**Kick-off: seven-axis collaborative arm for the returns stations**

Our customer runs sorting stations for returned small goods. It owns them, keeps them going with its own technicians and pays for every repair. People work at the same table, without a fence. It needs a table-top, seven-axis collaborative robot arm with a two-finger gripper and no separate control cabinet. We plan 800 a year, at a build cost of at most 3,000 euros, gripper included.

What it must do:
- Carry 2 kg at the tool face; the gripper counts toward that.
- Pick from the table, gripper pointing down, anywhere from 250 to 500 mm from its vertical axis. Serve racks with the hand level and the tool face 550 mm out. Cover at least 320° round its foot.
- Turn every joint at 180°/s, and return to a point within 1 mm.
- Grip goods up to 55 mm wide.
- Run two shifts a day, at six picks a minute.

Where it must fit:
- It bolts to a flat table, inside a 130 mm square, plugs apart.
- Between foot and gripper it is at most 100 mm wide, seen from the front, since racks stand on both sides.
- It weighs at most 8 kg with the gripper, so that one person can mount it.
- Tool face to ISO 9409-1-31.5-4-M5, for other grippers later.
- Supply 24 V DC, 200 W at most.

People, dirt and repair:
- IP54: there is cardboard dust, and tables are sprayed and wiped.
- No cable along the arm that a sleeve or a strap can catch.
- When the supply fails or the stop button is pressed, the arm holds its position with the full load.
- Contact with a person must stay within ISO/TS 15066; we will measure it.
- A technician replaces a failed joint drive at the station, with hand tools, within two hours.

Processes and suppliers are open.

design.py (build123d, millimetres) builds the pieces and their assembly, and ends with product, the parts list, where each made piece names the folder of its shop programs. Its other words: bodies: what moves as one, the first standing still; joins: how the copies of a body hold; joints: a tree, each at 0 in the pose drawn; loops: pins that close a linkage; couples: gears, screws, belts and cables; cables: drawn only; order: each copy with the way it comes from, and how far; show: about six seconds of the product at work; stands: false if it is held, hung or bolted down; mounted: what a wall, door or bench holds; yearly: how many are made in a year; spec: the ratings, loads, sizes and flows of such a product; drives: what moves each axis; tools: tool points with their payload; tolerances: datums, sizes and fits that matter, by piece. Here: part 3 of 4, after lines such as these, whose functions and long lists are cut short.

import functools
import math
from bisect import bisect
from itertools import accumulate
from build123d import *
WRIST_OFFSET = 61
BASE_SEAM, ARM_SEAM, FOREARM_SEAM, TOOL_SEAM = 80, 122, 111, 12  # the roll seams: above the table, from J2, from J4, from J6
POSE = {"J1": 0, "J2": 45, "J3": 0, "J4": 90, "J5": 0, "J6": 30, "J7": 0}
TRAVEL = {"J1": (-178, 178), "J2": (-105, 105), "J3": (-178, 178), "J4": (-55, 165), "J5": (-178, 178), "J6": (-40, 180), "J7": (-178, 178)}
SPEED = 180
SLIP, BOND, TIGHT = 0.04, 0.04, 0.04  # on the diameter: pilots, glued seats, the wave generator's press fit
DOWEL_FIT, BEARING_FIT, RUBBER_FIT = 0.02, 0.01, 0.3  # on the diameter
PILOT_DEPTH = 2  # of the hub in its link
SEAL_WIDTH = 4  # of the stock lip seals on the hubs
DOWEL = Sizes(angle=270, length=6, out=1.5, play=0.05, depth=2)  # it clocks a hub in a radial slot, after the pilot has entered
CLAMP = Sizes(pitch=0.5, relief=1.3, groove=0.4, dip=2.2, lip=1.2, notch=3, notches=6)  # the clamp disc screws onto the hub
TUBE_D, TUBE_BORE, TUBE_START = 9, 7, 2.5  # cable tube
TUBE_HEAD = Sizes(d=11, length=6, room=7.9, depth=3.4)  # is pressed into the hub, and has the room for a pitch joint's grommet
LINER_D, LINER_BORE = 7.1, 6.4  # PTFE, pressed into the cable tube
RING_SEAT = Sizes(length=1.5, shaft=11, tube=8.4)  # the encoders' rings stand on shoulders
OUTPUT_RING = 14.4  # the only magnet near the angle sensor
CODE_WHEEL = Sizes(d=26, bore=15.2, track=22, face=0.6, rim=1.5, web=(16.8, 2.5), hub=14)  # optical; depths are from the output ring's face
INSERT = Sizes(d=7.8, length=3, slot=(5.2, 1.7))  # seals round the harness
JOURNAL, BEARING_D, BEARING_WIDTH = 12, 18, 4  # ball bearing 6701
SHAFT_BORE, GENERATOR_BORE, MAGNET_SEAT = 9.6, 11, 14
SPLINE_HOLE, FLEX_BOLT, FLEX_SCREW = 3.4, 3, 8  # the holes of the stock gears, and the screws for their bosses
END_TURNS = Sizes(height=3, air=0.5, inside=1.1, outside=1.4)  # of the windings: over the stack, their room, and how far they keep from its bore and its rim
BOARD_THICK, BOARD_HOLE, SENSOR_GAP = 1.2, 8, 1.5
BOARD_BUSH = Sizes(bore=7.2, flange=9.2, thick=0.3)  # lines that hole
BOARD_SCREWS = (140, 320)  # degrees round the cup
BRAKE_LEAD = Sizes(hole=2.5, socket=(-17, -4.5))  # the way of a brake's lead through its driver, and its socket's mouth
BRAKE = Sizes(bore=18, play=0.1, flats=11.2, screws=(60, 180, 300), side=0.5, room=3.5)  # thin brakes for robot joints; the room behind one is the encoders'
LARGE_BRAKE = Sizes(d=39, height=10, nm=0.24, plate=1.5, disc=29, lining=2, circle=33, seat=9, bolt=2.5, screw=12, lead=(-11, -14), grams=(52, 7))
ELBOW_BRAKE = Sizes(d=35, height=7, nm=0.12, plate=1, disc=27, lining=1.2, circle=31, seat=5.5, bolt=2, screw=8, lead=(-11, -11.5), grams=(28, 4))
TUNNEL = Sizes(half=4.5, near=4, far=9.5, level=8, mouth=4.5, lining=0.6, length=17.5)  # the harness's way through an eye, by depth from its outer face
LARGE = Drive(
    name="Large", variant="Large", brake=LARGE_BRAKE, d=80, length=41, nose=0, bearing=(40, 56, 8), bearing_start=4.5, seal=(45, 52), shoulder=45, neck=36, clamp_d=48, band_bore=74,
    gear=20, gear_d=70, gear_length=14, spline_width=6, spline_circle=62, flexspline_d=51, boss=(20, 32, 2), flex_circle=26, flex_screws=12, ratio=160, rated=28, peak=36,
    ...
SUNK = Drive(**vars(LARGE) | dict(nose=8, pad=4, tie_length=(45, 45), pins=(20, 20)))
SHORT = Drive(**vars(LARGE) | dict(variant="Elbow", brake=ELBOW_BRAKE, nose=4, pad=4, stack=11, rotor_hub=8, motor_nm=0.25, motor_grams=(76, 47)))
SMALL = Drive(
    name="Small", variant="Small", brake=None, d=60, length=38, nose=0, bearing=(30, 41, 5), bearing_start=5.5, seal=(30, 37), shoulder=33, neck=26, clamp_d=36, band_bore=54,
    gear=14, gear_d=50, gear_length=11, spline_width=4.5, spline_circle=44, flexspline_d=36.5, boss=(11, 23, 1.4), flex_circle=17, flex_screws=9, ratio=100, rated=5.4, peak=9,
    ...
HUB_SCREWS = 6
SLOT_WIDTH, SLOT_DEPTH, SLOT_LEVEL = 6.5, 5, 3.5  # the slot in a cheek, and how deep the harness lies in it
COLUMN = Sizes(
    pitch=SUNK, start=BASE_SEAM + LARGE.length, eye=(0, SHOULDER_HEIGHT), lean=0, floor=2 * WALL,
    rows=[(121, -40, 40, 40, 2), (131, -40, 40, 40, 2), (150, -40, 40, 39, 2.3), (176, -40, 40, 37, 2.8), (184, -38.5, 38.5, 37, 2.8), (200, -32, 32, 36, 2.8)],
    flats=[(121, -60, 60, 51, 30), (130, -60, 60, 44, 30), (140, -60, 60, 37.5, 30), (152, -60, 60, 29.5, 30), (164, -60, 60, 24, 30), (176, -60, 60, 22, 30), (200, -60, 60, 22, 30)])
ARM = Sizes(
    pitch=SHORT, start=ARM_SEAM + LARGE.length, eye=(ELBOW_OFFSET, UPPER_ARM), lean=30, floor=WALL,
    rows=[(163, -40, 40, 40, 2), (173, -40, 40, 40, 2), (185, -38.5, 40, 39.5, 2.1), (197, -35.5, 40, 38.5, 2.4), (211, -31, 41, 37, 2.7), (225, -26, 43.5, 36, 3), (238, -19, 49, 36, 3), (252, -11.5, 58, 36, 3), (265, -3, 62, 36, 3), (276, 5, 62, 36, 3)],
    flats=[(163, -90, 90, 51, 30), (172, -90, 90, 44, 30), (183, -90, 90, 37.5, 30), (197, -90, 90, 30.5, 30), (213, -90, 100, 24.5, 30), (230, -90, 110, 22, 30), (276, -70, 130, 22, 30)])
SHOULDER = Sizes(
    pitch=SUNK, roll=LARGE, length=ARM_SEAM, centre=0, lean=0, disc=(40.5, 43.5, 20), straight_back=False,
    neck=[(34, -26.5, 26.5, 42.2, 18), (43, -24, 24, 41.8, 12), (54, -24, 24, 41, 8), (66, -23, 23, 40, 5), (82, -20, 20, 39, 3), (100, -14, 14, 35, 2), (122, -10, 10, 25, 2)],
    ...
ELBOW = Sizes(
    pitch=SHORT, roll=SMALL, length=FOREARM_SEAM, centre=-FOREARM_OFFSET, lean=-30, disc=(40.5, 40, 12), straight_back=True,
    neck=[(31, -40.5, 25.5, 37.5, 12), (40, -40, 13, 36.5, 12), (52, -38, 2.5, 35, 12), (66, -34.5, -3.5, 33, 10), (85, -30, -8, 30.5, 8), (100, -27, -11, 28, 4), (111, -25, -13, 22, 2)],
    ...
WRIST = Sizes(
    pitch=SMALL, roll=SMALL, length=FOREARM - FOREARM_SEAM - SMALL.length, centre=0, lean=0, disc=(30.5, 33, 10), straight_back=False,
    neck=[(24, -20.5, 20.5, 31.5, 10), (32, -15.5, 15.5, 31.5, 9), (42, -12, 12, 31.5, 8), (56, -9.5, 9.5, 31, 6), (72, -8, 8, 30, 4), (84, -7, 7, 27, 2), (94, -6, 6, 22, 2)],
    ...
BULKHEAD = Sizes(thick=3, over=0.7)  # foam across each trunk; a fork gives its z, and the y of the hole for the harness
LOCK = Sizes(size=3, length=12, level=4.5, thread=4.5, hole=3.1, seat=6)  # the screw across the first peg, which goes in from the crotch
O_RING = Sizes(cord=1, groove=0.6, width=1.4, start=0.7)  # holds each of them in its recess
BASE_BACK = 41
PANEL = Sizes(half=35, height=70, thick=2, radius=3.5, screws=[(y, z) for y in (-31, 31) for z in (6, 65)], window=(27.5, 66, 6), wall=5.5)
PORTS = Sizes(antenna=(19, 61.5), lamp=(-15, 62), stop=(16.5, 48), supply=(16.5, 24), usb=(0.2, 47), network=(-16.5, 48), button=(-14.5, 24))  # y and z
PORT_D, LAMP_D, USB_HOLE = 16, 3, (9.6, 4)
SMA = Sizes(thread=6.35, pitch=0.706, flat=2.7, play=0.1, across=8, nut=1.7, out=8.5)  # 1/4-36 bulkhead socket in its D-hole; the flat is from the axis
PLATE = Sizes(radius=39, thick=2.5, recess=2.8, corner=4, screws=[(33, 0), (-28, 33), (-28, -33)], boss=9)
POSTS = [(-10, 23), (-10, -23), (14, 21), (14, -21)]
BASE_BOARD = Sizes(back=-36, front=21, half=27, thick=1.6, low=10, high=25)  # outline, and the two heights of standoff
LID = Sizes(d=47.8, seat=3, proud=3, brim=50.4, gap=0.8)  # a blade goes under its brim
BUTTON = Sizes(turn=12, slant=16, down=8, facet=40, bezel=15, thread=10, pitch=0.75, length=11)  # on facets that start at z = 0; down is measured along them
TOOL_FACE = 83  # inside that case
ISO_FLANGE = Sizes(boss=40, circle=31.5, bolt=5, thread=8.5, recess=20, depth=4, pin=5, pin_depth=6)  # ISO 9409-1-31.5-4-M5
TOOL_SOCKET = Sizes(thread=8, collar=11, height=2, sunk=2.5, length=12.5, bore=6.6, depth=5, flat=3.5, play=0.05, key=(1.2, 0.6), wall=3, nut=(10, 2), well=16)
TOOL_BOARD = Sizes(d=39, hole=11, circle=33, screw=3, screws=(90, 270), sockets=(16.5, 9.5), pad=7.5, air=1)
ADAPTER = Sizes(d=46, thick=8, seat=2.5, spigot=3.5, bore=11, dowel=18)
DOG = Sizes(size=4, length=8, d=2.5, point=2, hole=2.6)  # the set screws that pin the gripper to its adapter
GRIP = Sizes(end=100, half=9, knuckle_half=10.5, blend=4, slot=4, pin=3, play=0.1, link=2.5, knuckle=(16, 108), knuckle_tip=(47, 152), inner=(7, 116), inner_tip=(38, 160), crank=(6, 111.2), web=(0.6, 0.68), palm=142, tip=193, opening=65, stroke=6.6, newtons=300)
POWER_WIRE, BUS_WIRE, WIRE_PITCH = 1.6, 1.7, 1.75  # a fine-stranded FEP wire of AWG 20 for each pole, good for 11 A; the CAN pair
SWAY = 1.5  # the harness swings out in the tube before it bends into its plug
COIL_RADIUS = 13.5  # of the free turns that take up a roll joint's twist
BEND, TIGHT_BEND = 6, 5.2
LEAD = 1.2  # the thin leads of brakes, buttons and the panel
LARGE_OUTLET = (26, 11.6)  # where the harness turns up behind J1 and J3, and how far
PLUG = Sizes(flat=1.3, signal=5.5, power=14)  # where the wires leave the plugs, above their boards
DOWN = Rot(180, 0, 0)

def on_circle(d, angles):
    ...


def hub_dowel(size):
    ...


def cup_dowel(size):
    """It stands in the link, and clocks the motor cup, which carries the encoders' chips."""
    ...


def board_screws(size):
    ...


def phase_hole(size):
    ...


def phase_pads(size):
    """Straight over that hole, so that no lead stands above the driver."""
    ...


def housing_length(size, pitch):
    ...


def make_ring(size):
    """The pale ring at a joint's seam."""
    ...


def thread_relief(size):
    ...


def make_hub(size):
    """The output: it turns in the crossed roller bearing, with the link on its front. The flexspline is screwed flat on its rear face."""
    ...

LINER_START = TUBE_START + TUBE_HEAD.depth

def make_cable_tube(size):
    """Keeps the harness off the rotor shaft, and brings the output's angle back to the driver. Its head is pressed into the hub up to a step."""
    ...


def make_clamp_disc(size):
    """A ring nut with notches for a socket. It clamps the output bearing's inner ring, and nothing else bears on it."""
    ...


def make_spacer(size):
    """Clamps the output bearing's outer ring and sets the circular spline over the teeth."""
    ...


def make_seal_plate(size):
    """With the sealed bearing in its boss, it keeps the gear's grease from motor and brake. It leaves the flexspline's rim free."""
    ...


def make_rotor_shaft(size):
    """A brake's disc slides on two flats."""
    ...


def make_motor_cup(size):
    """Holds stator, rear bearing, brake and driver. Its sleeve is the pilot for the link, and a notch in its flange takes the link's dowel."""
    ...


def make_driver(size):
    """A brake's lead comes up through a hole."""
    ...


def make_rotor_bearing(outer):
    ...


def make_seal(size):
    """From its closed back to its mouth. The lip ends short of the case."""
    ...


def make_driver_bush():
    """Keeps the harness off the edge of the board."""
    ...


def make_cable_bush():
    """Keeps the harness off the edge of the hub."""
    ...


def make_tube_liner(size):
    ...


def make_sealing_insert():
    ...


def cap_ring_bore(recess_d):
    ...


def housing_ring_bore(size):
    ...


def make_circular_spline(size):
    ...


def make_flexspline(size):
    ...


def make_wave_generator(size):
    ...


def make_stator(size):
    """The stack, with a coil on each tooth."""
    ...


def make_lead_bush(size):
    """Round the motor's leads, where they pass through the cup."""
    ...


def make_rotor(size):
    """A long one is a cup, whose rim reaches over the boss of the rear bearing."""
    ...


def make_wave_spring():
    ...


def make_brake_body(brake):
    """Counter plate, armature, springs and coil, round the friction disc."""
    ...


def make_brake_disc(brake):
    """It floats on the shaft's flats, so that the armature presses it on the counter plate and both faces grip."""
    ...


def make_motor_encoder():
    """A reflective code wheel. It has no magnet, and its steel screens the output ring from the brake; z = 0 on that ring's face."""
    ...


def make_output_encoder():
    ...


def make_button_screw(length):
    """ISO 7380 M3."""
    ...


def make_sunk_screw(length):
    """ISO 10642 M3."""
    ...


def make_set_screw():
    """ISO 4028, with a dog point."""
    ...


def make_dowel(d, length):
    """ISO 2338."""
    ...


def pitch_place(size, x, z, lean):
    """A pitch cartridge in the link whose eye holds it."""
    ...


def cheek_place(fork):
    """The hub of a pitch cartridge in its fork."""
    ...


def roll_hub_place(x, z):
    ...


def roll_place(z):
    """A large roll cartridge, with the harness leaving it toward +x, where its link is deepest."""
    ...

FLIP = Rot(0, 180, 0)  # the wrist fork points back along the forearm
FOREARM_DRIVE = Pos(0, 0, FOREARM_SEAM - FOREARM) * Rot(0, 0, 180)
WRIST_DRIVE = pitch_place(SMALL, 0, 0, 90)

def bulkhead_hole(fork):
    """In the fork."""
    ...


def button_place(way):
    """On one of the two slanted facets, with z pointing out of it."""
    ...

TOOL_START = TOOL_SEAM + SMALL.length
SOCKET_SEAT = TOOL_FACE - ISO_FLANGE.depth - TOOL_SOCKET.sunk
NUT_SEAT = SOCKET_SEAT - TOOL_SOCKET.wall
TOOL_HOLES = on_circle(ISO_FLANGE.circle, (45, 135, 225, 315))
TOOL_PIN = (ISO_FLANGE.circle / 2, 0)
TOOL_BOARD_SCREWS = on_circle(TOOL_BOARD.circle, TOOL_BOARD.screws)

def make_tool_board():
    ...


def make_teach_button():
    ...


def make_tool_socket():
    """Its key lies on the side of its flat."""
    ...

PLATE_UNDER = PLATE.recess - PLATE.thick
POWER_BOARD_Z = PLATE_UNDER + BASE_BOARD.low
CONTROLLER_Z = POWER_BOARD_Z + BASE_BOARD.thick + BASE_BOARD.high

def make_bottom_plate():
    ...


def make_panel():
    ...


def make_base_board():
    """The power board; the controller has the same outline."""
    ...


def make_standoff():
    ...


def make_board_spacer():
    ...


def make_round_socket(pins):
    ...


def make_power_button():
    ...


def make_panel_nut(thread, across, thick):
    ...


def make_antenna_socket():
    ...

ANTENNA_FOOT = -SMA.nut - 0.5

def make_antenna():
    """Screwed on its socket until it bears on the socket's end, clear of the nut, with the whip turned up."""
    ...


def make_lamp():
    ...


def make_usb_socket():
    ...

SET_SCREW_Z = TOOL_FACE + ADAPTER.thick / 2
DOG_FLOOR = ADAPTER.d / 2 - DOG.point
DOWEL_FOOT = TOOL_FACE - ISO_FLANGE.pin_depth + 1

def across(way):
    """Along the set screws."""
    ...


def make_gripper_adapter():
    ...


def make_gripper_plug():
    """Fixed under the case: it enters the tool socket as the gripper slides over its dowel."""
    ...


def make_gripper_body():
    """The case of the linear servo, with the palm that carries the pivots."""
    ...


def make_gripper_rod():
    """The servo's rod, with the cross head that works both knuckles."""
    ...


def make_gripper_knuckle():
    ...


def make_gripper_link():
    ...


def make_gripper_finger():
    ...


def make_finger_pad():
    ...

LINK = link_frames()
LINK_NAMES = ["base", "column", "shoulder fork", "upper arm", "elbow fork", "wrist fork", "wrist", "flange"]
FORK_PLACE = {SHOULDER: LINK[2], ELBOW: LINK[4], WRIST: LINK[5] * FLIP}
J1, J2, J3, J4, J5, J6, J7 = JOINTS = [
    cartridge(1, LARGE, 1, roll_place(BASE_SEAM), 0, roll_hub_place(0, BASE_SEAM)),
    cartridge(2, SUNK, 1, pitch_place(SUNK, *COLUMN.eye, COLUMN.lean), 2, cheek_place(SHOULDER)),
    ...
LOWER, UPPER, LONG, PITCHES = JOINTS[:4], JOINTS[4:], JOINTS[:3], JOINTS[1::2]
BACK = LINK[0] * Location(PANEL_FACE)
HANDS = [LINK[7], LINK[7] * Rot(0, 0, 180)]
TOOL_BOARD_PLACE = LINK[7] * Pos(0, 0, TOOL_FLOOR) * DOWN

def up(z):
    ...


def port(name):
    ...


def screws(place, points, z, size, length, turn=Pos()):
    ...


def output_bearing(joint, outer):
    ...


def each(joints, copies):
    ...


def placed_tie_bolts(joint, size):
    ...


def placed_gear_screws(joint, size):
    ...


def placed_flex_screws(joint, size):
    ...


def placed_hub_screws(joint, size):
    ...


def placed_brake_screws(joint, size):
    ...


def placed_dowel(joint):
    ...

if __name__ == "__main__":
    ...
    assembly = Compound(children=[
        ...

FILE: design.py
        *[j.at * up(j.size.nose) * make_ring(LARGE) for j in LOWER],  # Large seam ring
        *[j.at * make_seal(LARGE) for j in LOWER],  # Large lip seal
        *[output_bearing(j, True) for j in LOWER],  # Large output bearing outer ring
        *[output_bearing(j, False) for j in LOWER],  # Large output bearing inner ring
        *[j.hub * make_hub(LARGE) for j in LOWER],  # Large hub
        *[placed_dowel(j) for j in LOWER],  # Large dowel
        *[j.hub * make_cable_tube(LARGE) for j in LONG],  # Large cable tube
        J4.hub * make_cable_tube(SHORT),  # Elbow cable tube-1
        *[j.hub * make_tube_liner(LARGE) for j in LONG],  # Large tube liner
        J4.hub * make_tube_liner(SHORT),  # Elbow tube liner-1
        *[j.hub * make_clamp_disc(LARGE) for j in LOWER],  # Large clamp disc
        *[j.hub * make_flexspline(LARGE) for j in LOWER],  # Large flexspline
        *[j.at * make_spacer(LARGE) for j in LOWER],  # Large spacer
        *[j.at * make_circular_spline(LARGE) for j in LOWER],  # Large circular spline
        *[j.at * make_seal_plate(LARGE) for j in LOWER],  # Large seal plate
        *[j.at * make_wave_generator(LARGE) for j in LOWER],  # Large wave generator
        *[j.at * make_rotor_shaft(LARGE) for j in LONG],  # Large rotor shaft
        J4.at * make_rotor_shaft(SHORT),  # Elbow rotor shaft-1
        *[j.at * make_rotor(LARGE) for j in LONG],  # Large rotor
        J4.at * make_rotor(SHORT),  # Elbow rotor-1
        *[j.at * make_stator(LARGE) for j in LONG],  # Large stator
        J4.at * make_stator(SHORT),  # Elbow stator-1
        *[j.at * Pos(*phase_hole(LARGE)) * make_lead_bush(LARGE) for j in LONG],  # Large lead bush
        J4.at * Pos(*phase_hole(SHORT)) * make_lead_bush(SHORT),  # Elbow lead bush-1
        *[j.at * make_motor_cup(LARGE) for j in LONG],  # Large motor cup
        J4.at * make_motor_cup(SHORT),  # Elbow motor cup-1
        *[j.at * up(LARGE.cup_end) * make_driver(LARGE) for j in LONG],  # Large driver
        J4.at * up(SHORT.cup_end) * make_driver(SHORT),  # Elbow driver-1
        *each(LOWER, placed_gear_screws),  # Large gear screw
        *each(LOWER, placed_flex_screws),  # Large flexspline screw
        *each(LOWER, placed_hub_screws),  # Large hub screw
        *[j.at * make_ring(SMALL) for j in UPPER],  # Small seam ring
        *[j.at * make_seal(SMALL) for j in UPPER],  # Small lip seal
        *[output_bearing(j, True) for j in UPPER],  # Small output bearing outer ring
        *[output_bearing(j, False) for j in UPPER],  # Small output bearing inner ring
        *[j.hub * make_hub(SMALL) for j in UPPER],  # Small hub
        *[placed_dowel(j) for j in UPPER],  # Small dowel
        *[j.hub * make_cable_tube(SMALL) for j in UPPER],  # Small cable tube
        *[j.hub * make_tube_liner(SMALL) for j in UPPER],  # Small tube liner
        *[j.hub * make_clamp_disc(SMALL) for j in UPPER],  # Small clamp disc
        *[j.hub * make_flexspline(SMALL) for j in UPPER],  # Small flexspline
        *[j.at * make_spacer(SMALL) for j in UPPER],  # Small spacer
        *[j.at * make_circular_spline(SMALL) for j in UPPER],  # Small circular spline
        *[j.at * make_seal_plate(SMALL) for j in UPPER],  # Small seal plate
        *[j.at * make_wave_generator(SMALL) for j in UPPER],  # Small wave generator
        *[j.at * make_rotor_shaft(SMALL) for j in UPPER],  # Small rotor shaft
        *[j.at * make_rotor(SMALL) for j in UPPER],  # Small rotor
        *[j.at * make_stator(SMALL) for j in UPPER],  # Small stator
        *[j.at * Pos(*phase_hole(SMALL)) * make_lead_bush(SMALL) for j in UPPER],  # Small lead bush
        *[j.at * make_motor_cup(SMALL) for j in UPPER],  # Small motor cup
        *[j.at * up(SMALL.cup_end) * make_driver(SMALL) for j in UPPER],  # Small driver
        *each(UPPER, placed_gear_screws),  # Small gear screw
        *each(UPPER, placed_flex_screws),  # Small flexspline screw
        *each(UPPER, placed_hub_screws),  # Small hub screw
        *each(LONG, placed_tie_bolts),  # Large tie bolt
        *placed_tie_bolts(J4, SHORT),  # Large eye bolt
        *each((J5, J7), placed_tie_bolts),  # Small tie bolt
        *placed_tie_bolts(J6, SMALL),  # Small eye bolt
        *[j.at * up(j.size.front_bearing) * make_rotor_bearing(True) for j in JOINTS],  # Front bearing outer ring
        *[j.at * up(j.size.front_bearing) * make_rotor_bearing(False) for j in JOINTS],  # Front bearing inner ring
        *[j.at * up(j.size.rear_bearing) * make_rotor_bearing(True) for j in JOINTS],  # Rear bearing outer ring
        *[j.at * up(j.size.rear_bearing) * make_rotor_bearing(False) for j in JOINTS],  # Rear bearing inner ring
        *[j.hub * make_cable_bush() for j in JOINTS],  # Cable bush
        *[j.row * up(LINER_START - INSERT.length) * make_sealing_insert() for j in PITCHES],  # Tube grommet
        *[j.at * up(j.size.cup_end) * make_driver_bush() for j in JOINTS],  # Driver bush
        *[j.at * up(j.size.spring) * make_wave_spring() for j in JOINTS],  # Wave spring
        *[j.at * up(j.size.ring_top) * make_motor_encoder() for j in JOINTS],  # Motor encoder ring
        *[j.hub * up(j.size.ring_top) * make_output_encoder() for j in JOINTS],  # Output encoder ring
        *each(JOINTS, lambda j, size: screws(j.at, board_screws(size), size.board_top, 2, 5)),  # Driver screw
        *[j.at * up(LARGE.wall_end) * make_brake_body(LARGE_BRAKE) for j in LONG],  # Brake body
        *[j.at * up(LARGE.wall_end) * make_brake_disc(LARGE_BRAKE) for j in LONG],  # Brake disc
        *each(LONG, placed_brake_screws),  # Brake screw
        J4.at * up(SHORT.wall_end) * make_brake_body(ELBOW_BRAKE),  # Elbow brake body-1
        J4.at * up(SHORT.wall_end) * make_brake_disc(ELBOW_BRAKE),  # Elbow brake disc-1
        *placed_brake_screws(J4, SHORT),  # Elbow brake screw
        LINK[0] * up(PLATE_UNDER) * make_bottom_plate(),  # Bottom plate-1
        *[LINK[0] * Pos(x, y, PLATE_UNDER) * DOWN * make_sunk_screw(8) for x, y in PLATE.screws],  # Plate screw
        *[LINK[0] * Pos(x, y, PLATE_UNDER) * make_standoff() for x, y in POSTS],  # Standoff
        LINK[0] * up(POWER_BOARD_Z) * make_base_board(),  # Power board-1
        *[LINK[0] * Pos(x, y, POWER_BOARD_Z + BASE_BOARD.thick) * make_board_spacer() for x, y in POSTS],  # Board spacer
        LINK[0] * up(CONTROLLER_Z) * make_base_board(),  # Controller board-1
        *[LINK[0] * Pos(x, y, CONTROLLER_Z + BASE_BOARD.thick) * make_button_screw(6) for x, y in POSTS],  # Controller screw
        BACK * make_panel(),  # Panel-1
        *[BACK * Pos(y, z) * DOWN * make_button_screw(6) for y, z in PANEL.screws],  # Panel screw
        port("supply") * make_round_socket(2),  # Supply socket-1
        port("stop") * make_round_socket(6),  # Stop socket-1
        port("network") * make_round_socket(4),  # Network socket-1
        port("button") * make_power_button(),  # Power button-1
        *[port(name) * up(PANEL.thick) * make_panel_nut(PORT_D - 0.2, 18, 2.5) for name in ("supply", "stop", "button", "network")],  # Panel nut
        port("antenna") * make_antenna_socket(),  # Antenna socket-1
        port("antenna") * up(-SMA.nut) * make_panel_nut(SMA.thread, SMA.across, SMA.nut),  # Antenna nut-1
        port("antenna") * make_antenna(),  # Antenna-1
        port("lamp") * make_lamp(),  # Status lamp-1
        port("usb") * make_usb_socket(),  # USB socket-1
        *[LINK[6] * button_place(way) * make_teach_button() for way in (1, -1)],  # Teach button
        TOOL_BOARD_PLACE * make_tool_board(),  # Tool board-1
        *screws(TOOL_BOARD_PLACE, TOOL_BOARD_SCREWS, BOARD_THICK, TOOL_BOARD.screw, 6),  # Tool board screw
        LINK[7] * up(SOCKET_SEAT) * make_tool_socket(),  # Tool socket-1
        LINK[7] * up(NUT_SEAT) * DOWN * make_panel_nut(TOOL_SOCKET.thread, *TOOL_SOCKET.nut),  # Tool socket nut-1
        LINK[7] * make_gripper_adapter(),  # Gripper adapter-1
        LINK[7] * Pos(*TOOL_PIN, DOWEL_FOOT) * make_dowel(ISO_FLANGE.pin, ADAPTER.dowel),  # Tool dowel-1
        *screws(LINK[7], TOOL_HOLES, TOOL_FACE + ADAPTER.seat, ISO_FLANGE.bolt, 10),  # Adapter screw
        LINK[7] * make_gripper_body(),  # Gripper body-1
        LINK[7] * make_gripper_plug(),  # Gripper plug-1
        *[hand * across(1) * up(DOG_FLOOR + DOG.length) * make_set_screw() for hand in HANDS],  # Gripper set screw
        LINK[7] * make_gripper_rod(),  # Gripper rod-1
        *[hand * make_gripper_knuckle() for hand in HANDS],  # Gripper knuckle
        *[hand * make_gripper_link() for hand in HANDS],  # Gripper link
        *[hand * make_gripper_finger() for hand in HANDS],  # Gripper finger
        *[hand * make_finger_pad() for hand in HANDS],  # Finger pad
    ])


# ================================================================ Product
def point(place, *at):
    return [round(v, 3) for v in (place * Pos(*at)).position]


def heading(place, *way):
    return [round(v, 6) for v in (place * Pos(*way)).position - place.position]


# What differs between a roll joint, a pitch joint and the sunk joint of the shoulder, and between the long, the short and the small drive
KINDS = {"housing": ("{} roll housing", "{} pitch housing", "Shoulder housing"), "tie bolt": ("{} tie bolt", "{} eye bolt", "{} tie bolt"), "cup dowel": ("{} flange dowel", "{} eye dowel", "{} flange dowel"),
         **{name: ("", "{} " + name, "{} " + name) for name in ("cover seal", "wear ring", "cap O-ring")},
         **{f"brake {name}": (f"Brake {name}", f"Elbow brake {name}", f"Brake {name}") for name in ("body", "disc", "screw")}}
VARIED = ("cable tube", "tube liner", "rotor shaft", "rotor", "stator", "lead bush", "motor cup", "driver")


def part(joint, name):
    """The copy of a cartridge's piece at one joint."""
    if name[0].isupper():
        return f"{name}-{joint.number}"

    def piece(j):
        words = KINDS[name][2 if j.size is SUNK else j.pitch] if name in KINDS else "{} " + name
        return words.format(j.size.variant if name in VARIED else j.size.name)

    return f"{piece(joint)}-{[j for j in JOINTS if piece(j) == piece(joint)].index(joint) + 1}"


def parts(joint, *names):
    return [part(joint, name) for name in names]


def numbered(name, count, first=1):
    return [f"{name}-{k}" for k in range(first, first + count)]


def fasteners(joint, name):
    size = joint.size
    count = {"tie bolt": size.bolts, "gear screw": size.bolts, "flexspline screw": size.flex_screws, "hub screw": HUB_SCREWS, "Driver screw": len(BOARD_SCREWS), "brake screw": len(BRAKE.screws)}[name]
    piece, _, number = part(joint, name).rpartition("-")
    return numbered(piece, count, (int(number) - 1) * count + 1)


def made(name, material, finish, **more):
    return {name: {"folder": name.lower().replace(" ", "_"), "material": material, "finish": finish, **more}}


def bought(name, what, finish, material, grams, **more):
    return {name: {"bought": what, "finish": finish, "material": material, "grams": grams, **more}}


def standard(name, what, finish="blackened steel"):
    return {name: {"bought": what, "finish": finish}}


def thread(male, d, pitch, z0, z1):
    return {"male": male, "d": d, "pitch": pitch, "from": [0, 0, z0], "to": [0, 0, z1]}


BLACK = "#1b1b1a"
# The foundry brings the castings to T6 before they are milled
CASTING, BAR, SHEET = "aluminium A356", "aluminium 6061-T6", "aluminium 5052-H32"
CAST_LINKS = ["Base", "Shoulder column", "Shoulder fork", "Upper arm", "Elbow fork", "Wrist fork", "Wrist bracket"]
LINK_PIECES = [f"{name}-1" for name in CAST_LINKS + ["Tool flange"]]
FORK_NAMES = {SHOULDER: "Shoulder", ELBOW: "Elbow", WRIST: "Wrist"}
INSERT_NAME = "slit sealing insert for flat cable, 5 x 1.7"
GRIPPER = "two-finger linkage gripper 24 V 20 W, 65 mm stroke, with linear servo actuator and encoder"


def o_ring(name, bore):
    return standard(name, f"ORING {bore:g}x{O_RING.cord}", "black rubber")


def cartridge_pieces(size):
    """A cartridge's screws are of class 12.9. They and the clamp disc are set with thread lock.
    Tie and eye bolts draw the link onto the housing's rim, and are tightened crosswise to 1 N m (M3) or 0.7 N m (M2.5), not to their class's torque."""
    n, grams = size.name, size.grams
    gear = f"flat strain wave reducer, size {size.gear}, {size.ratio}:1"
    bearing = "crossed roller bearing {} x {} x {}, sealed".format(*size.bearing)
    return (
        made(f"{n} roll housing", BAR, f"{BLACK} paint") | made(f"{n} pitch housing", BAR, f"{BLACK} paint") | made(f"{n} seam ring", "ABS", "#e6e1d8 plastic")
        | made(f"{n} hub", "aluminium 7075-T6", "aluminium", threads=[thread(True, size.neck, CLAMP.pitch, size.hub_end, thread_relief(size)[1])])
        | made(f"{n} clamp disc", "alloy steel 42CrMo4", "steel", threads=[thread(False, size.neck, CLAMP.pitch, size.clamp_start, size.hub_end)])
        | made(f"{n} spacer", BAR, "aluminium") | made(f"{n} seal plate", BAR, "aluminium")
        | bought(f"{n} output bearing outer ring", bearing, "steel", "bearing steel 100Cr6", grams.bearing * 0.38)
        | bought(f"{n} output bearing inner ring", bearing, "steel", "bearing steel 100Cr6", grams.bearing * 0.62)
        | bought(f"{n} lip seal", "rotary lip seal {} x {} x {}".format(*size.seal, SEAL_WIDTH), "black rubber", "rubber NBR", grams.seal)
        | bought(f"{n} circular spline", gear, "steel", "ductile iron", grams.spline) | bought(f"{n} flexspline", gear, "steel", "alloy steel 42CrMo4", grams.flexspline)
        | bought(f"{n} wave generator", gear, "steel", "bearing steel 100Cr6", grams.generator)
        | made(f"{n} cover seal", "rubber NBR", "black rubber") | made(f"{n} wear ring", "stainless steel 304", "steel")
        | o_ring(f"{n} cap O-ring", cap_ring_bore((SHOULDER if size is LARGE else WRIST).cap_d)) | o_ring(f"{n} housing O-ring", housing_ring_bore(size))
        | standard(f"{n} eye bolt", f"ISO4762 M{size.bolt}x{size.tie_length[1]}") | standard(f"{n} tie bolt", f"ISO4762 M{size.bolt}x{size.tie_length[0]}") | standard(f"{n} gear screw", f"ISO4762 M{size.bolt}x{size.gear_screw}")
        | standard(f"{n} flexspline screw", f"ISO4762 M{FLEX_BOLT}x{FLEX_SCREW}") | standard(f"{n} hub screw", f"ISO4762 M{size.hub_bolt}x{size.hub_screw}")
        | standard(f"{n} dowel", f"ISO2338 {size.dowel}x{DOWEL.length}", "steel")
        | standard(f"{n} flange dowel", f"ISO2338 {size.dowel}x{size.pins[0]}", "steel") | standard(f"{n} eye dowel", f"ISO2338 {size.dowel}x{size.pins[1]}", "steel"))


def varied_pieces(size):
    n, (stator, rotor) = size.variant, size.motor_grams
    motor = f"frameless brushless motor {size.stator_d} x {size.stack}, 24 V, {size.motor_nm} N m"
    return (made(f"{n} cable tube", BAR, "aluminium") | made(f"{n} rotor shaft", "alloy steel 42CrMo4", "steel") | made(f"{n} motor cup", BAR, "aluminium") | made(f"{n} driver", "FR4", "green plastic")
            | bought(f"{n} stator", motor, "copper", "electrical steel M270-35A", stator) | bought(f"{n} rotor", motor, "nickel", "steel C45", rotor)
            | bought(f"{n} lead bush", f"silicone cable sleeve {size.phase_d} mm", "white rubber", "silicone", 0.05)
            | bought(f"{n} tube liner", f"PTFE tube {LINER_D} x {LINER_BORE}, cut to length", "white plastic", "PTFE", 0.7))


def brake_pieces(name, brake):
    unit, (body, disc) = f"thin spring-applied brake {brake.d} x {brake.height}, {brake.nm} N m, 24 V, 16 W to release and 1.4 W to hold open", brake.grams
    return (bought(f"{name} body", unit, "zinc steel", "mild steel S235", body) | bought(f"{name} disc", unit, "steel", "mild steel S235", disc)
            | standard(f"{name} screw", f"ISO4762 M{brake.bolt}x{brake.screw}"))


PIECES = cartridge_pieces(LARGE) | cartridge_pieces(SMALL) | varied_pieces(LARGE) | varied_pieces(SHORT) | varied_pieces(SMALL)
PIECES |= brake_pieces("Brake", LARGE_BRAKE) | brake_pieces("Elbow brake", ELBOW_BRAKE)
for name in CAST_LINKS:
    PIECES |= made(name, CASTING, f"{BLACK} paint")
for name in FORK_NAMES.values():
    PIECES |= made(f"{name} cover", "ABS", f"{BLACK} plastic") | made(f"{name} cap", "ABS", f"{BLACK} plastic") | made(f"{name} bulkhead", "foam", "black rubber")
GASKETED = ("Shoulder", "Elbow")  # the wrist fork's window lies before its bulkhead
for name in GASKETED:
    PIECES |= made(f"{name} cover gasket", "foam", "black rubber")
for name in ("Front", "Rear"):
    PIECES |= bought(f"{name} bearing outer ring", "ball bearing 6701-2RS C3, 12 x 18 x 4, sealed", "steel", "bearing steel 100Cr6", 1.8)
    PIECES |= bought(f"{name} bearing inner ring", "ball bearing 6701-2RS C3, 12 x 18 x 4, sealed", "steel", "bearing steel 100Cr6", 1.3)
PIECES |= (
    made("Tool flange", BAR, f"{BLACK} paint") | made("Shoulder housing", BAR, f"{BLACK} paint") | made("Wrist lid", "ABS", "#e6e1d8 plastic") | made("Bottom plate", SHEET, f"{BLACK} paint") | made("Panel", SHEET, "#1d3770 paint")
    | made("Power board", "FR4", "green plastic") | made("Controller board", "FR4", "green plastic") | made("Tool board", "FR4", "green plastic")
    | bought("Cable bush", f"rubber cable bush {TUBE_BORE} x {TUBE_HEAD.d}", "black rubber", "rubber EPDM", 0.3) | bought("Harness grommet", "rubber cable sleeve 9 x 5.5", "black rubber", "rubber EPDM", 0.3)
    | bought("Tube grommet", INSERT_NAME, "black rubber", "rubber NBR", 0.15) | bought("Bulkhead grommet", INSERT_NAME, "black rubber", "rubber NBR", 0.15)
    | o_ring("Lid O-ring", cap_ring_bore(LID.d))
    | bought("Driver bush", f"flanged rubber cable bush {BOARD_BUSH.bore} x {BOARD_HOLE}", "black rubber", "silicone", 0.03) | bought("Cheek sleeve", "flat rubber cable sleeve 6.5 x 3", "black rubber", "silicone", 0.15)
    | bought("Wave spring", "nested wave spring 15.5 x 17.8, three turns, free height 1.9, 50 N at 1", "steel", "spring steel", 0.3, flexible=True)
    | bought("Motor encoder ring", f"reflective optical code wheel {CODE_WHEEL.d} x {RING_SEAT.shaft}, 864 lines and index, on its hub", "steel", "stainless steel 304", 3.5)
    | bought("Output encoder ring", f"absolute magnetic encoder ring {OUTPUT_RING} x {RING_SEAT.tube}", "dark grey plastic", "stainless steel 430", 1)
    | standard("Driver screw", "ISO4762 M2x5") | standard("Tool board screw", "ISO4762 M3x6") | standard("Cover screw", f"ISO4762 M{LOCK.size}x{LOCK.length}")
    | standard("Plate screw", "ISO10642 M3x8") | standard("Controller screw", "ISO7380 M3x6") | standard("Panel screw", "ISO7380 M3x6")
    | standard("Standoff", f"STANDOFF M3x{BASE_BOARD.low}", "zinc steel") | standard("Adapter screw", "ISO4762 M5x10")
    | standard("Tool dowel", f"ISO2338 5x{ADAPTER.dowel}", "steel")
    | bought("Gripper set screw", "dog point set screw M4 x 8, ISO 4028, with locking patch", "blackened steel", "alloy steel 42CrMo4", 0.5, threads=[thread(True, DOG.size, 0.7, 0, DOG.point + 0.75 - DOG.length)])
    | bought("Board spacer", f"hexagon spacer M3 x {BASE_BOARD.high}, male and female", "brass", "brass C360", 4, threads=[thread(True, 3, 0.5, 0, -6), thread(False, 3, 0.5, BASE_BOARD.high, BASE_BOARD.high - 7)])
    | bought("Supply socket", "keyed round panel socket 16 mm, 2 pins, 24 V 10 A, sealed", "nickel", "brass C360", 12, threads=[thread(True, PORT_D - 0.2, 1, 0, 9)])
    | bought("Stop socket", "keyed round panel socket 16 mm, 6 pins, for stop button and RS485, sealed", "nickel", "brass C360", 12, threads=[thread(True, PORT_D - 0.2, 1, 0, 9)])
    | bought("Network socket", "keyed round panel socket 16 mm, 4 pins, for 100 Mbit/s network, with lead, sealed", "nickel", "brass C360", 12, threads=[thread(True, PORT_D - 0.2, 1, 0, 9)])
    | bought("Power button", "latching push switch 16 mm, 24 V 2 A, sealed", "nickel", "stainless steel 304", 12, threads=[thread(True, PORT_D - 0.2, 1, 0, 9)])
    | bought("Panel nut", "panel nut for 16 mm fittings", "nickel", "brass C360", 2, threads=[thread(False, PORT_D - 0.2, 1, 0, 2.5)])
    | bought("Antenna socket", "SMA bulkhead socket with coaxial lead", "gold", "brass C360", 4, threads=[thread(True, SMA.thread, SMA.pitch, 0, -SMA.out)])
    | bought("Antenna nut", "panel nut 1/4-36 for SMA sockets", "gold", "brass C360", 0.4, threads=[thread(False, SMA.thread, SMA.pitch, 0, SMA.nut)])
    | bought("Antenna", "elbow antenna 2.4 GHz, SMA", "#dcdcdc plastic", "ABS", 5, threads=[thread(False, SMA.thread, SMA.pitch, ANTENNA_FOOT, -SMA.out)])
    | bought("Status lamp", "panel LED 3 mm with resistor, 3.3 V 10 mA", "white plastic", "PC", 0.3)
    | bought("USB socket", "USB-C panel socket with lead, sealed", "nickel", "PA6", 2)
    | bought("Teach button", "lit push button switch M10, 3.3 V 20 mA, sealed", "#eef0ea plastic", "aluminium 6061-T6", 4, threads=[thread(True, BUTTON.thread, BUTTON.pitch, 0, -7)])
    | bought("Tool socket", "M8 panel socket for a D-hole, 4 pins, 24 V 3 A", "nickel", "brass C360", 3, threads=[thread(True, TOOL_SOCKET.thread, 0.5, 0, -TOOL_SOCKET.length)])
    | bought("Tool socket nut", "panel nut M8 x 0.5", "nickel", "brass C360", 0.6, threads=[thread(False, TOOL_SOCKET.thread, 0.5, 0, TOOL_SOCKET.nut[1])])
    | bought("Gripper adapter", "gripper adapter plate for ISO 9409-1-31.5-4-M5", f"{BLACK} paint", BAR, 30)
    | bought("Gripper body", GRIPPER, f"{BLACK} paint", BAR, 190, threads=[{"male": False, "d": 4, "pitch": 0.7, "from": [0, way * SMALL.d / 2, SET_SCREW_Z], "to": [0, way * ADAPTER.d / 2, SET_SCREW_Z]} for way in (1, -1)])
    | bought("Gripper plug", GRIPPER, "nickel", "brass C360", 4) | bought("Gripper rod", GRIPPER, "steel", "stainless steel 304", 8) | bought("Gripper knuckle", GRIPPER, f"{BLACK} paint", BAR, 30)
    | bought("Gripper link", GRIPPER, f"{BLACK} paint", BAR, 6) | bought("Gripper finger", GRIPPER, f"{BLACK} paint", BAR, 14) | bought("Finger pad", GRIPPER, "black rubber", "rubber NBR", 0.7))

# ---------------------------------------------------------------- Bodies, joins and joints
BODIES = {name: [piece] for name, piece in zip(LINK_NAMES, LINK_PIECES)}
BODIES["wrist"] += ["Wrist lid-1", "Lid O-ring-1", *numbered("Teach button", 2)]
BODIES["flange"] += ["Tool board-1", *numbered("Tool board screw", 2), "Tool socket-1", "Tool socket nut-1", "Gripper adapter-1", "Tool dowel-1", *numbered("Adapter screw", 4), "Gripper body-1", "Gripper plug-1", *numbered("Gripper set screw", 2)]
JOINS = [["Wrist lid-1", "Lid O-ring-1", "press"], ["Status lamp-1", "Panel-1", "glue"], ["USB socket-1", "Panel-1", "glue"], ["Tool dowel-1", "Gripper adapter-1", "press"]]
JOINS += [[standoff, "Bottom plate-1", "press"] for standoff in numbered("Standoff", len(POSTS))]

for k, (name, j) in enumerate(zip(FORK_NAMES.values(), PITCHES), 1):
    BODIES[LINK_NAMES[j.carrier]] += [f"{name} cover-1", part(j, "cover seal"), f"Cover screw-{k}", f"{name} cap-1", part(j, "cap O-ring"), f"Cheek sleeve-{k}", f"{name} bulkhead-1", f"Bulkhead grommet-{k}", f"Tube grommet-{k}"]
    BODIES[LINK_NAMES[j.holder]] += [part(j, "wear ring"), f"Harness grommet-{k}"]
    JOINS += [[f"{name} cover-1", f"{name} fork-1", "snap"], [f"{name} cap-1", part(j, "cap O-ring"), "press"], [f"Cheek sleeve-{k}", f"{name} fork-1", "glue"]]
    JOINS += [[part(j, "cover seal"), f"{name} cover-1", "glue"], [part(j, "wear ring"), LINK_PIECES[j.holder], "glue"], [f"Harness grommet-{k}", LINK_PIECES[j.holder], "glue"]]
    JOINS += [[f"{name} bulkhead-1", f"{name} fork-1", "glue"], [f"Bulkhead grommet-{k}", f"{name} bulkhead-1", "press"]]
    JOINS.append([f"Tube grommet-{k}", part(j, "cable tube"), "glue"])  # a roll joint has none: its tube opens into a shut room, and must not grip the harness
    if name in GASKETED:
        BODIES[LINK_NAMES[j.carrier]].append(f"{name} cover gasket-1")
        JOINS += [[f"{name} cover gasket-1", f"{name} cover-1", "glue"], [f"{name} cover gasket-1", f"{name} fork-1", "press"]]

AXES, ROTORS, COUPLES, DRIVES = [], [], [], []
for j in JOINTS:
    holder, rotor = LINK_NAMES[j.holder], f"{j.name} rotor"
    BODIES[holder] += parts(j, "housing", "housing O-ring", "seam ring", "lip seal", "output bearing outer ring", "spacer", "circular spline", "motor cup", "stator", "lead bush", "Rear bearing outer ring", "Wave spring", "driver")
    BODIES[holder] += parts(j, "seal plate", "Front bearing outer ring", "Driver bush", "cup dowel") + fasteners(j, "tie bolt") + fasteners(j, "gear screw") + fasteners(j, "Driver screw")
    BODIES[LINK_NAMES[j.carrier]] += parts(j, "hub", "output bearing inner ring", "cable tube", "tube liner", "Cable bush", "clamp disc", "flexspline", "Output encoder ring", "dowel")
    BODIES[LINK_NAMES[j.carrier]] += fasteners(j, "flexspline screw") + fasteners(j, "hub screw")
    BODIES[rotor] = parts(j, "rotor shaft", "wave generator", "rotor", "Front bearing inner ring", "Rear bearing inner ring", "Motor encoder ring")
    for how, pairs in {
        "press": [("lip seal", "housing"), ("dowel", "hub"), ("Cable bush", "hub"), ("tube liner", "cable tube"), ("lead bush", "motor cup"), ("Front bearing inner ring", "rotor shaft"),
                  ("Rear bearing inner ring", "rotor shaft"), ("wave generator", "rotor shaft"), ("cable tube", "hub"), ("Driver bush", "driver")],
        "glue": [("seam ring", "housing"), ("stator", "motor cup"), ("rotor", "rotor shaft"), ("Motor encoder ring", "rotor shaft"), ("Output encoder ring", "cable tube")],
    }.items():
        JOINS += [[*parts(j, *pair), how] for pair in pairs]
    JOINS.append([part(j, "cup dowel"), LINK_PIECES[j.holder], "press"])
    if j.brake:
        BODIES[holder] += [part(j, "brake body"), *fasteners(j, "brake screw")]
        BODIES[rotor].append(part(j, "brake disc"))
    axis = heading(j.at, 0, 0, 1)
    AXES.append({"name": j.name, "type": "hinge", "on": LINK_NAMES[j.number - 1], "moves": LINK_NAMES[j.number], "at": point(j.at, 0, 0, j.size.middle if j.pitch else 0), "axis": axis,
                 "range": [end - POSE[j.name] for end in TRAVEL[j.name]]})
    ROTORS.append({"name": rotor, "type": "hinge", "on": holder, "moves": rotor, "at": point(j.at, 0, 0, j.size.rear_bearing), "axis": axis})
    COUPLES.append({"follows": rotor, "drive": j.name, "ratio": j.size.ratio if j.holder == j.number else -j.size.ratio, "between": parts(j, "wave generator", "flexspline"), "unit": True})
    DRIVES.append({"joint": j.name, "by": parts(j, "stator", "rotor"), "rated": j.size.rated, "peak": j.size.peak, "speed": SPEED, "brake": j.brake})

BODIES["gripper rod"] = ["Gripper rod-1"]
FINGERS = [{"name": "grip", "type": "slide", "on": "flange", "moves": "gripper rod", "at": point(LINK[7], 0, 0, GRIP.crank[1]), "axis": heading(LINK[7], 0, 0, -1), "range": [0, GRIP.stroke]}]
# The servo has no brake: its screw locks itself
DRIVES.append({"joint": "grip", "by": ["Gripper body-1", "Gripper rod-1"], "rated": GRIP.newtons, "peak": GRIP.newtons, "speed": 8, "brake": True})
LOOPS = []
for k, (side, hand) in enumerate(zip(("left", "right"), HANDS), 1):
    knuckle, link, finger, axis = f"{side} knuckle", f"{side} link", f"{side} finger", heading(hand, 1, 0, 0)
    BODIES |= {knuckle: [f"Gripper knuckle-{k}"], link: [f"Gripper link-{k}"], finger: [f"Gripper finger-{k}", f"Finger pad-{k}"]}
    for body, on, at in ((knuckle, "flange", GRIP.knuckle), (link, "flange", GRIP.inner), (finger, knuckle, GRIP.knuckle_tip)):
        FINGERS.append({"name": body, "type": "hinge", "on": on, "moves": body, "at": point(hand, 0, *at), "axis": axis})
    slot = Vector(0, *GRIP.crank) - Vector(0, *GRIP.knuckle)
    LOOPS += [{"between": [finger, link], "at": point(hand, 0, *GRIP.inner_tip), "axis": axis},
              {"between": [knuckle, "gripper rod"], "type": "slot", "at": point(hand, 0, *GRIP.crank), "axis": axis, "along": heading(hand, *slot.normalized())}]


# ---------------------------------------------------------------- Fits that are held closer than the general tolerance
def fits(face, pilot, fit, *others):
    """A turned piece, from a face and the diameter that centres it; others are the diameters that run true to it. Places are (r, z)."""
    features = [{"at": [pilot[0], 0, pilot[1]], "size": fit}] + [{"at": [r, 0, z], "size": size, "position": off, "ra": 0.8} for (r, z), size, off in others]
    return {"general": "ISO 2768-fH", "datums": [[r, 0, z] for r, z in (face, pilot)], "features": features}


def seat_fits(size, place, hub, pitch=False):
    """Where a link takes a hub or a housing: the face, the pilot, and the dowel's slot or hole."""
    z = -PILOT_DEPTH if hub else housing_length(size, pitch)
    r, (x, y), level = (size.pilot / 2, hub_dowel(size), z + 1) if hub else (size.sleeve_d / 2, cup_dowel(size), z + 2)
    face, pilot = point(place, *on_circle(size.pilot - 2 if hub else size.d - 6, [205])[0], z), point(place, *on_circle(2 * r, [205])[0], level)
    dowel = [{"at": point(place, x + way * (size.dowel + DOWEL.play) / 2, y, z - 1), "place": 0.02} for way in (1, -1)] if hub else [{"at": point(place, x, y, level), "position": 0.04}]
    return {"datums": [face, pilot], "features": [{"at": pilot, "size": "H7"}, *dowel]}


def link_fits(first, *others):
    """The first seat gives the datums."""
    return {"general": "ISO 2768-mK", "datums": first["datums"], "features": [feature for seat in (first, *others) for feature in seat["features"]]}


def housing_fits(size, pitch):
    return fits((size.d / 2 - 1, housing_length(size, pitch)), (size.gear_d / 2, size.spline_start), "H7", ((size.bearing[1] / 2, size.bearing_end - 2), "H7", 0.03), ((size.seal[1] / 2, 2), "H8", 0.05))


TOLERANCES = {
    "Base": link_fits(seat_fits(LARGE, roll_hub_place(0, BASE_SEAM), True)),
    "Wrist fork": link_fits(seat_fits(SMALL, FLIP * FOREARM_DRIVE, False), seat_fits(SMALL, cheek_place(WRIST), True)),
    "Wrist bracket": link_fits(seat_fits(SMALL, WRIST_DRIVE, False, True), seat_fits(SMALL, roll_hub_place(-WRIST_OFFSET, TOOL_SEAM), True)),
    "Shoulder housing": housing_fits(SUNK, True), "Large pitch housing": housing_fits(SHORT, True), "Small pitch housing": housing_fits(SMALL, True),
    "Tool flange": fits((ISO_FLANGE.recess / 2 + 2, TOOL_FACE), (ISO_FLANGE.recess / 2, TOOL_FACE - 2), "H7", ((ISO_FLANGE.boss / 2, TOOL_FACE - 3), "h8", 0.05), ((SMALL.sleeve_d / 2, TOOL_START + 2), "H7", 0.05))}
TOLERANCES["Tool flange"]["features"] += [
    {"at": [TOOL_PIN[0] + ISO_FLANGE.pin / 2, 0, TOOL_FACE - 2], "size": "H7", "position": 0.04}, {"at": [*cup_dowel(SMALL), TOOL_START + 2], "position": 0.06},
    {"at": [-TOOL_SOCKET.thread / 2 - TOOL_SOCKET.play, 0, NUT_SEAT + 1], "size": "H9", "position": 0.04}, {"at": [TOOL_SOCKET.flat + TOOL_SOCKET.play, 0, NUT_SEAT + 1], "place": 0.03}]
for name, limb in (("Shoulder column", COLUMN), ("Upper arm", ARM)):
    TOLERANCES[name] = link_fits(seat_fits(LARGE, roll_place(limb.start - LARGE.length), False), seat_fits(limb.pitch, pitch_place(limb.pitch, *limb.eye, limb.lean), False, True))
for name, fork in (("Shoulder fork", SHOULDER), ("Elbow fork", ELBOW)):
    TOLERANCES[name] = link_fits(seat_fits(fork.pitch, cheek_place(fork), True), seat_fits(fork.roll, roll_hub_place(fork.centre, fork.length), True))
for size in (LARGE, SMALL):
    bore = size.bearing[0] / 2
    TOLERANCES[f"{size.name} roll housing"] = housing_fits(size, False)
    TOLERANCES[f"{size.name} hub"] = fits((bore + 1, size.bearing_start), (bore, size.bearing_start + 1), "js6", ((TUBE_HEAD.d / 2, TUBE_START + 2), "H7", 0.03),
                                          (((size.boss[0] - BEARING_FIT) / 2, size.hub_end + 0.6), "h6", 0.02), (((size.pilot - SLIP) / 2, -1), "h7", 0.03))
    TOLERANCES[f"{size.name} hub"]["features"] += [{"at": [size.seal[0] / 2, 0, 3], "size": "h9", "position": 0.05, "ra": 0.4}, {"at": [*hub_dowel(size), 0], "position": 0.04}]
    TOLERANCES[f"{size.name} clamp disc"] = fits((bore + 1, size.bearing_end), (bore - BEARING_FIT, size.bearing_end - 1), "h7")
    TOLERANCES[f"{size.name} seal plate"] = fits((size.gear_d / 2 - 0.8, size.cup_start), ((size.gear_d - DOWEL_FIT) / 2, size.gear_end + 1), "h6", ((BEARING_D / 2, size.front_bearing + 2), "H6", 0.02))
for size in (LARGE, SHORT, SMALL):
    journal = (JOURNAL + BEARING_FIT) / 2
    TOLERANCES[f"{size.variant} motor cup"] = fits((size.stator_d / 2 + 1.5, size.cup_start), ((size.gear_d - DOWEL_FIT) / 2, size.cup_start + 1), "h6", ((size.stator_d / 2, size.stack_start), "H7", 0.03),
                                                   ((BEARING_D / 2, size.rear_bearing + 2), "H7", 0.02), (((size.sleeve_d - SLIP) / 2, size.wall_start), "h7", 0.03))
    TOLERANCES[f"{size.variant} rotor shaft"] = fits((journal + 0.7, size.plate_end), (journal, size.front_bearing + 2), "h5",
                                                     ((journal, size.rear_bearing + 2), "h5", 0.01), (((GENERATOR_BORE + TIGHT) / 2, size.spline_start + 2), "h6", 0.01))
    TOLERANCES[f"{size.variant} cable tube"] = fits((TUBE_D / 2 + 0.4, TUBE_START + TUBE_HEAD.length), ((TUBE_HEAD.d + TIGHT) / 2, TUBE_START + 2), "h6",
                                                    (((RING_SEAT.tube - BOND) / 2, size.ring_top - 1), "h7", 0.05))


# ---------------------------------------------------------------- Order of assembly
def put(copies, place, way, travel=70):
    return {"put": copies if isinstance(copies, list) else [copies], "from": heading(place, *way), "travel": travel}


FRONT, REAR = (0, 0, -1), (0, 0, 1)


def cartridge_steps(j):
    def go(way, *names):
        return put(parts(j, *names), j.at, way)

    def group(name, *steps):
        return {"group": f"{j.name} {name}", "steps": list(steps)}

    brake = [go(REAR, "brake body", "brake disc"), put(fasteners(j, "brake screw"), j.at, REAR)] if j.brake else []
    grommet = [put(f"Tube grommet-{PITCHES.index(j) + 1}", j.at, FRONT)] if j.pitch else []
    return [
        group("hub", {"put": parts(j, "hub")}, go(FRONT, "cable tube"), go(REAR, "tube liner"), *grommet, go(FRONT, "dowel", "Cable bush")),
        group("rotor", {"put": parts(j, "rotor shaft")}, go(FRONT, "Front bearing outer ring", "Front bearing inner ring"), go(FRONT, "seal plate"), go(FRONT, "wave generator"),
              go(REAR, "rotor"), go(REAR, "Rear bearing outer ring", "Rear bearing inner ring")),
        group("motor", {"put": parts(j, "motor cup")}, go(REAR, "lead bush"), go(FRONT, "stator"), go(FRONT, "Wave spring")),
        group("cartridge", {"put": parts(j, "housing")}, go(REAR, "output bearing outer ring", "output bearing inner ring"), put(f"@{j.name} hub", j.at, FRONT, 90), go(REAR, "clamp disc"),
              go(FRONT, "lip seal"), go(REAR, "spacer"), go(REAR, "flexspline"), put(fasteners(j, "flexspline screw"), j.at, REAR), go(REAR, "circular spline"),
              put(f"@{j.name} rotor", j.at, REAR), put(f"@{j.name} motor", j.at, REAR), put(fasteners(j, "gear screw"), j.at, REAR), *brake,
              go(REAR, "Motor encoder ring"), go(REAR, "Output encoder ring"), go(REAR, "driver"), put(fasteners(j, "Driver screw"), j.at, REAR), go(REAR, "Driver bush"),
              go(FRONT, "seam ring"), go(REAR, "housing O-ring")),
    ]


def bolt_on(j):
    """The cartridge goes into the link that holds it."""
    seals = [{"put": [f"Harness grommet-{PITCHES.index(j) + 1}"], "path": [heading(j.at, 0, -25, 0), heading(j.at, 0, 0, 30)]}, put(part(j, "wear ring"), j.at, REAR)] if j.pitch else []
    return [put(part(j, "cup dowel"), j.at, FRONT), *seals, put(f"@{j.name} cartridge", j.at, FRONT, 90), put(fasteners(j, "tie bolt"), j.at, FRONT)]


def sleeve(j):
    return put(f"Cheek sleeve-{PITCHES.index(j) + 1}", j.at, REAR, 30)


def bulkhead(name):
    """The foam goes in folded, and opens in the trunk."""
    return {"put": [f"@{name} bulkhead"], "in_place": "opened"}


def screw_on(j, link, travel=90):
    """A link goes on the hub, and is screwed to it from within."""
    return [put(link, j.at, FRONT, travel), put(fasteners(j, "hub screw"), j.at, FRONT, 170)]


def side_on(j, link):
    """The rest of the arm is pushed sideways onto a hub."""
    return put(link, j.at, FRONT if j.carrier == j.number else REAR, 110), put(fasteners(j, "hub screw"), j.at, FRONT)


ORDER = [step for j in JOINTS for step in cartridge_steps(j)]
for k, (j, (fork, name)) in enumerate(zip(PITCHES, FORK_NAMES.items()), 1):
    gasket = [put(f"{name} cover gasket-1", j.at, FRONT)] if name in GASKETED else []
    ORDER += [{"group": f"{name} bulkhead", "steps": [{"put": [f"{name} bulkhead-1"]}, put(f"Bulkhead grommet-{k}", FORK_PLACE[fork], FRONT)]},
              {"group": f"{name} cover", "steps": [{"put": [f"{name} cover-1"]}, put(part(j, "cover seal"), j.at, FRONT), *gasket]}]
ORDER += [
    {"group": "column", "steps": [{"put": ["Shoulder column-1"]}, *bolt_on(J1), *bolt_on(J2)]},
    {"group": "upper arm", "steps": [{"put": ["Upper arm-1"]}, *bolt_on(J3), *bolt_on(J4), *screw_on(J3, "Shoulder fork-1"), bulkhead("Shoulder"), sleeve(J2)]},
    {"group": "forearm", "steps": [{"put": ["Wrist fork-1"]}, bulkhead("Wrist"), *bolt_on(J5), *screw_on(J5, "Elbow fork-1"), bulkhead("Elbow"), sleeve(J4), sleeve(J6)]},
    {"group": "bracket", "steps": [{"put": ["Wrist bracket-1"]}, *bolt_on(J6)]},
    {"group": "wrist", "steps": [
        {"put": ["Tool flange-1"]}, put("Tool socket-1", LINK[7], REAR), put("Tool socket nut-1", LINK[7], FRONT), put("Tool board-1", LINK[7], FRONT),
        put(numbered("Tool board screw", 2), LINK[7], FRONT), *bolt_on(J7), *screw_on(J7, "@bracket"),
        *[put(f"Teach button-{k}", LINK[6] * button_place(way), REAR) for k, way in ((1, 1), (2, -1))], put("Lid O-ring-1", LINK[6], FRONT), put("Wrist lid-1", LINK[6], FRONT)]},
    {"group": "boards", "steps": [
        {"put": ["Bottom plate-1"]}, put(numbered("Standoff", 4), LINK[0], FRONT), put("Power board-1", LINK[0], REAR), put(numbered("Board spacer", 4), LINK[0], REAR),
        put("Controller board-1", LINK[0], REAR), put(numbered("Controller screw", 4), LINK[0], REAR)]},
    {"group": "panel", "steps": [
        {"put": ["Panel-1"]}, put(["Supply socket-1", "Stop socket-1", "Network socket-1", "Power button-1", "Status lamp-1", "USB socket-1"], BACK, FRONT), put(numbered("Panel nut", 4), BACK, REAR),
        put("Antenna socket-1", BACK, REAR), put("Antenna nut-1", BACK, FRONT), put("Antenna-1", BACK, FRONT)]},
    # Boards and panel are plugged together on the bench, take the arm's harness on its service turn, and slide in from below as one.
    {"group": "electronics", "steps": [{"put": ["@boards"]}, put("@panel", BACK, FRONT)]},
    {"put": ["Base-1"]}, put("@column", LINK[0], REAR), put(fasteners(J1, "hub screw"), LINK[0], FRONT, 100),
    put("@electronics", LINK[0], FRONT, 110), put(numbered("Plate screw", 3), LINK[0], FRONT), put(numbered("Panel screw", 4), BACK, FRONT),
    *side_on(J2, "@upper arm"), *side_on(J4, "@forearm"), *side_on(J6, "@wrist"),
    *[put(part(j, "cap O-ring"), j.at, FRONT, 40) for j in PITCHES],
    *[put(piece.format(name), LINK[0], (0, way, 0), 40) for name in FORK_NAMES.values() for piece, way in (("@{} cover", 1), ("{} cap-1", -1))],
    *[put(f"Cover screw-{k}", place, (-1, 0, 0), 50) for k, place in enumerate(FORK_PLACE.values(), 1)],
    {"group": "adapter", "steps": [{"put": ["Gripper adapter-1"]}, put("Tool dowel-1", LINK[7], FRONT)]},
    put("@adapter", LINK[7], REAR), put(numbered("Adapter screw", 4), LINK[7], REAR),
    put(["Gripper body-1", "Gripper plug-1", "Gripper rod-1", *[copy for name in ("Gripper knuckle", "Gripper link", "Gripper finger", "Finger pad") for copy in numbered(name, 2)]], LINK[7], REAR),
    *[put(f"Gripper set screw-{k}", hand, (0, 1, 0)) for k, hand in enumerate(HANDS, 1)],
]


# ---------------------------------------------------------------- Wiring
def wire(d, finish, corners, bend=BEND):
    """Runs straight from corner to corner, and round each. A corner is (link, place, point), and may add a wider bend of its own."""
    points = [(place * Pos(*at)).position for _, place, at, *_ in corners]
    legs = [(b - a).normalized() for a, b in zip(points, points[1:])]
    stations = [(corners[0][0], points[0], legs[0])]
    for (link, _, _, *wider), at, before, after in zip(corners[1:], points[1:], legs, legs[1:]):
        reach = max(max([bend, *wider]) * math.tan(math.radians(before.get_angle(after)) / 2), 0.7)
        stations += [(link, at - before * reach, before), (link, at + after * reach, after)]
    stations.append((corners[-1][0], points[-1], legs[-1]))
    return {"d": d, "finish": finish, "through": [[LINK_NAMES[link], [round(v, 2) for v in at], [round(v, 3) for v in way]] for link, at, way in stations]}


def on(link, *points, place=None):
    return [(link, LINK[link] if place is None else place, at) for at in points]


def harness(corners, starts=([], [], []), bend=BEND):
    """24 V, the twisted CAN pair and 0 V, side by side. A point's last three numbers say toward which side 24 V lies; +x if there are none."""
    points = [(place * Pos(*at[:3])).position for _, place, at, *_ in corners]
    legs = [(b - a).normalized() for a, b in zip(points, points[1:])]
    rows = []
    for (_, place, at, *_), before, after in zip(corners, legs[:1] + legs, legs + legs[-1:]):
        mitre, row = (before + after).normalized(), Vector(heading(place, *at[3:] or (1, 0, 0)))
        row -= mitre * row.dot(mitre)
        rows.append(row * (WIRE_PITCH / row.cross(before).length))
    strands = ((1, POWER_WIRE, "red rubber"), (0, BUS_WIRE, "yellow rubber"), (-1, POWER_WIRE, "black rubber"))
    return [wire(d, finish, start + [(link, Pos(), at + row * side, *wider) for (link, _, _, *wider), at, row in zip(corners, points, rows)], bend) for (side, d, finish), start in zip(strands, starts)]


def plug_level(size):
    return size.board_top + PLUG.flat


def up_the_tube(j):
    """From the hub, straight through the liner, to the driver's inner socket; silicone stakes the wires in the driver's bush."""
    level = plug_level(j.size)
    return on(j.carrier, (0, 0, LINER_START), place=j.row) + on(j.holder, (0, SWAY, level), (0, -j.size.sockets[0], level), place=j.at)


def through_cheek(j, far):
    """From the fork along the slot in its cheek, and up the tube."""
    return on(j.carrier, (0, far, -SLOT_LEVEL, -1, 0, 0), (0, 0, -SLOT_LEVEL, -1, 0, 0), place=j.hub) + up_the_tube(j)


def out_of_barrel(j, far):
    """From the driver's outer socket down the eye's notch, and out by its tunnel."""
    size, r, level = j.size, j.size.drop, j.size.back - TUNNEL.level
    return on(j.holder, (0, size.sockets[1], plug_level(size)), (0, r, plug_level(size) + 0.4), (0, r, level), (0, far, level), place=j.at)


def out_of_roll(j, r, rise):
    """From the driver's outer socket, up into the link."""
    return on(j.holder, (0, j.size.sockets[1], plug_level(j.size)), (0, r, plug_level(j.size)), (0, r, plug_level(j.size) + rise), place=j.at)


def across_column():
    """Over the driver of J1, with half a turn of the row, to below the tunnel of J2."""
    z = BASE_SEAM + plug_level(LARGE) + LARGE_OUTLET[1]
    return on(1, *[(21.5 - 3.5 * k, 0, z, 0, *on_circle(2, [180 - 45 * k])[0]) for k in (1, 2, 3)], (0, 0, z, 1, 1, 0), (0, SUNK.half - TUNNEL.level, z))


def coil(j, axis, centre, heights, start, quarters, hand, row):
    """Free turns before a roll joint, which wind and unwind as it moves, and the way from there up its axis, at x = axis. Nothing grips them as far as the driver.
    They begin at the angle start; hand is 1 anticlockwise, and row is 1 where 24 V lies uppermost."""
    (x, y), (z0, z1), r, link = centre, heights, COIL_RADIUS, j.carrier
    square = on_circle(2 * r * math.sqrt(2), [start + hand * (45 + 90 * k) for k in range(quarters)])
    turns = [(link, LINK[link], (x + u, y + v, z0 + (z1 - z0) * (k + 0.5) / quarters, 0, 0, row), r - 1 if 0 < k < quarters - 1 else 0) for k, (u, v) in enumerate(square)]
    u, v = (round(way) for way in on_circle(2, [start + hand * 90 * quarters])[0])
    return turns + on(link, (x + r * u if u else axis, y + r * v if v else 0, z1, 0, 0, row), (axis, 0, z1, row * u, row * v, row)) + up_the_tube(j)


def through_trunk(fork, pitch, roll, far, hand, quarters, climb=0):
    """From a pitch joint to the roll joint behind it: through the bulkhead, whose grommet is the last grip, and into the coil.
    Where the bulkhead's hole lies to one side, the harness climbs out of the slot before it turns."""
    x, y, z = bulkhead_hole(fork)
    low, high = z + BULKHEAD.thick + 7.5, fork.room[-1][0] - 11
    rise = on(roll.carrier, (x, y, z - 4), (x, y, low, 1, 0, -hand))
    out = on(pitch.carrier, (0, far + climb, climb - SLOT_LEVEL, -1, 0, 0), place=pitch.hub) if climb else []
    return through_cheek(pitch, far)[::-1] + out + rise + coil(roll, fork.centre, (x, y + COIL_RADIUS), (low, high), -90, quarters, hand, -hand)


def motor_leads(j):
    """Three phases, from the end turns through the cup, and straight into the underside of their pads."""
    size, (x, y), leads = j.size, phase_hole(j.size), []
    for (dx, dy), pad in zip(on_circle(1.2 * size.phase_wire, (120, 0, 240)), phase_pads(size)):
        start = size.coil_floor - END_TURNS.air
        way = [(x + dx, y + dy, start), (x + dx, y + dy, size.cup_end - 0.75 * size.fan), (*pad, size.cup_end - 0.25 * size.fan), (*pad, size.cup_end)]
        leads.append(wire(size.phase_wire, "blue rubber", on(j.holder, *way, place=j.at), 3.1 * size.phase_wire))
    return leads


def lead(link, *points, place=None, d=LEAD, finish="grey rubber"):
    return wire(d, finish, on(link, *points, place=place), 3.1 * d)


def brake_lead(j):
    size, (x, y), (mouth_x, mouth_y) = j.size, j.size.brake.lead, BRAKE_LEAD.socket
    level = plug_level(size) + 0.6
    return lead(j.holder, (x, y, size.wall_end + size.brake.height), (x, y, level), (mouth_x, y, level), (mouth_x, mouth_y, plug_level(size)), place=j.at, d=0.9)


def behind(port_name, depth, dy=0, dz=0):
    """A point behind one of the panel's fittings, in the base."""
    y, z = getattr(PORTS, port_name)
    return depth - BASE_BACK, y + dy, z + dz
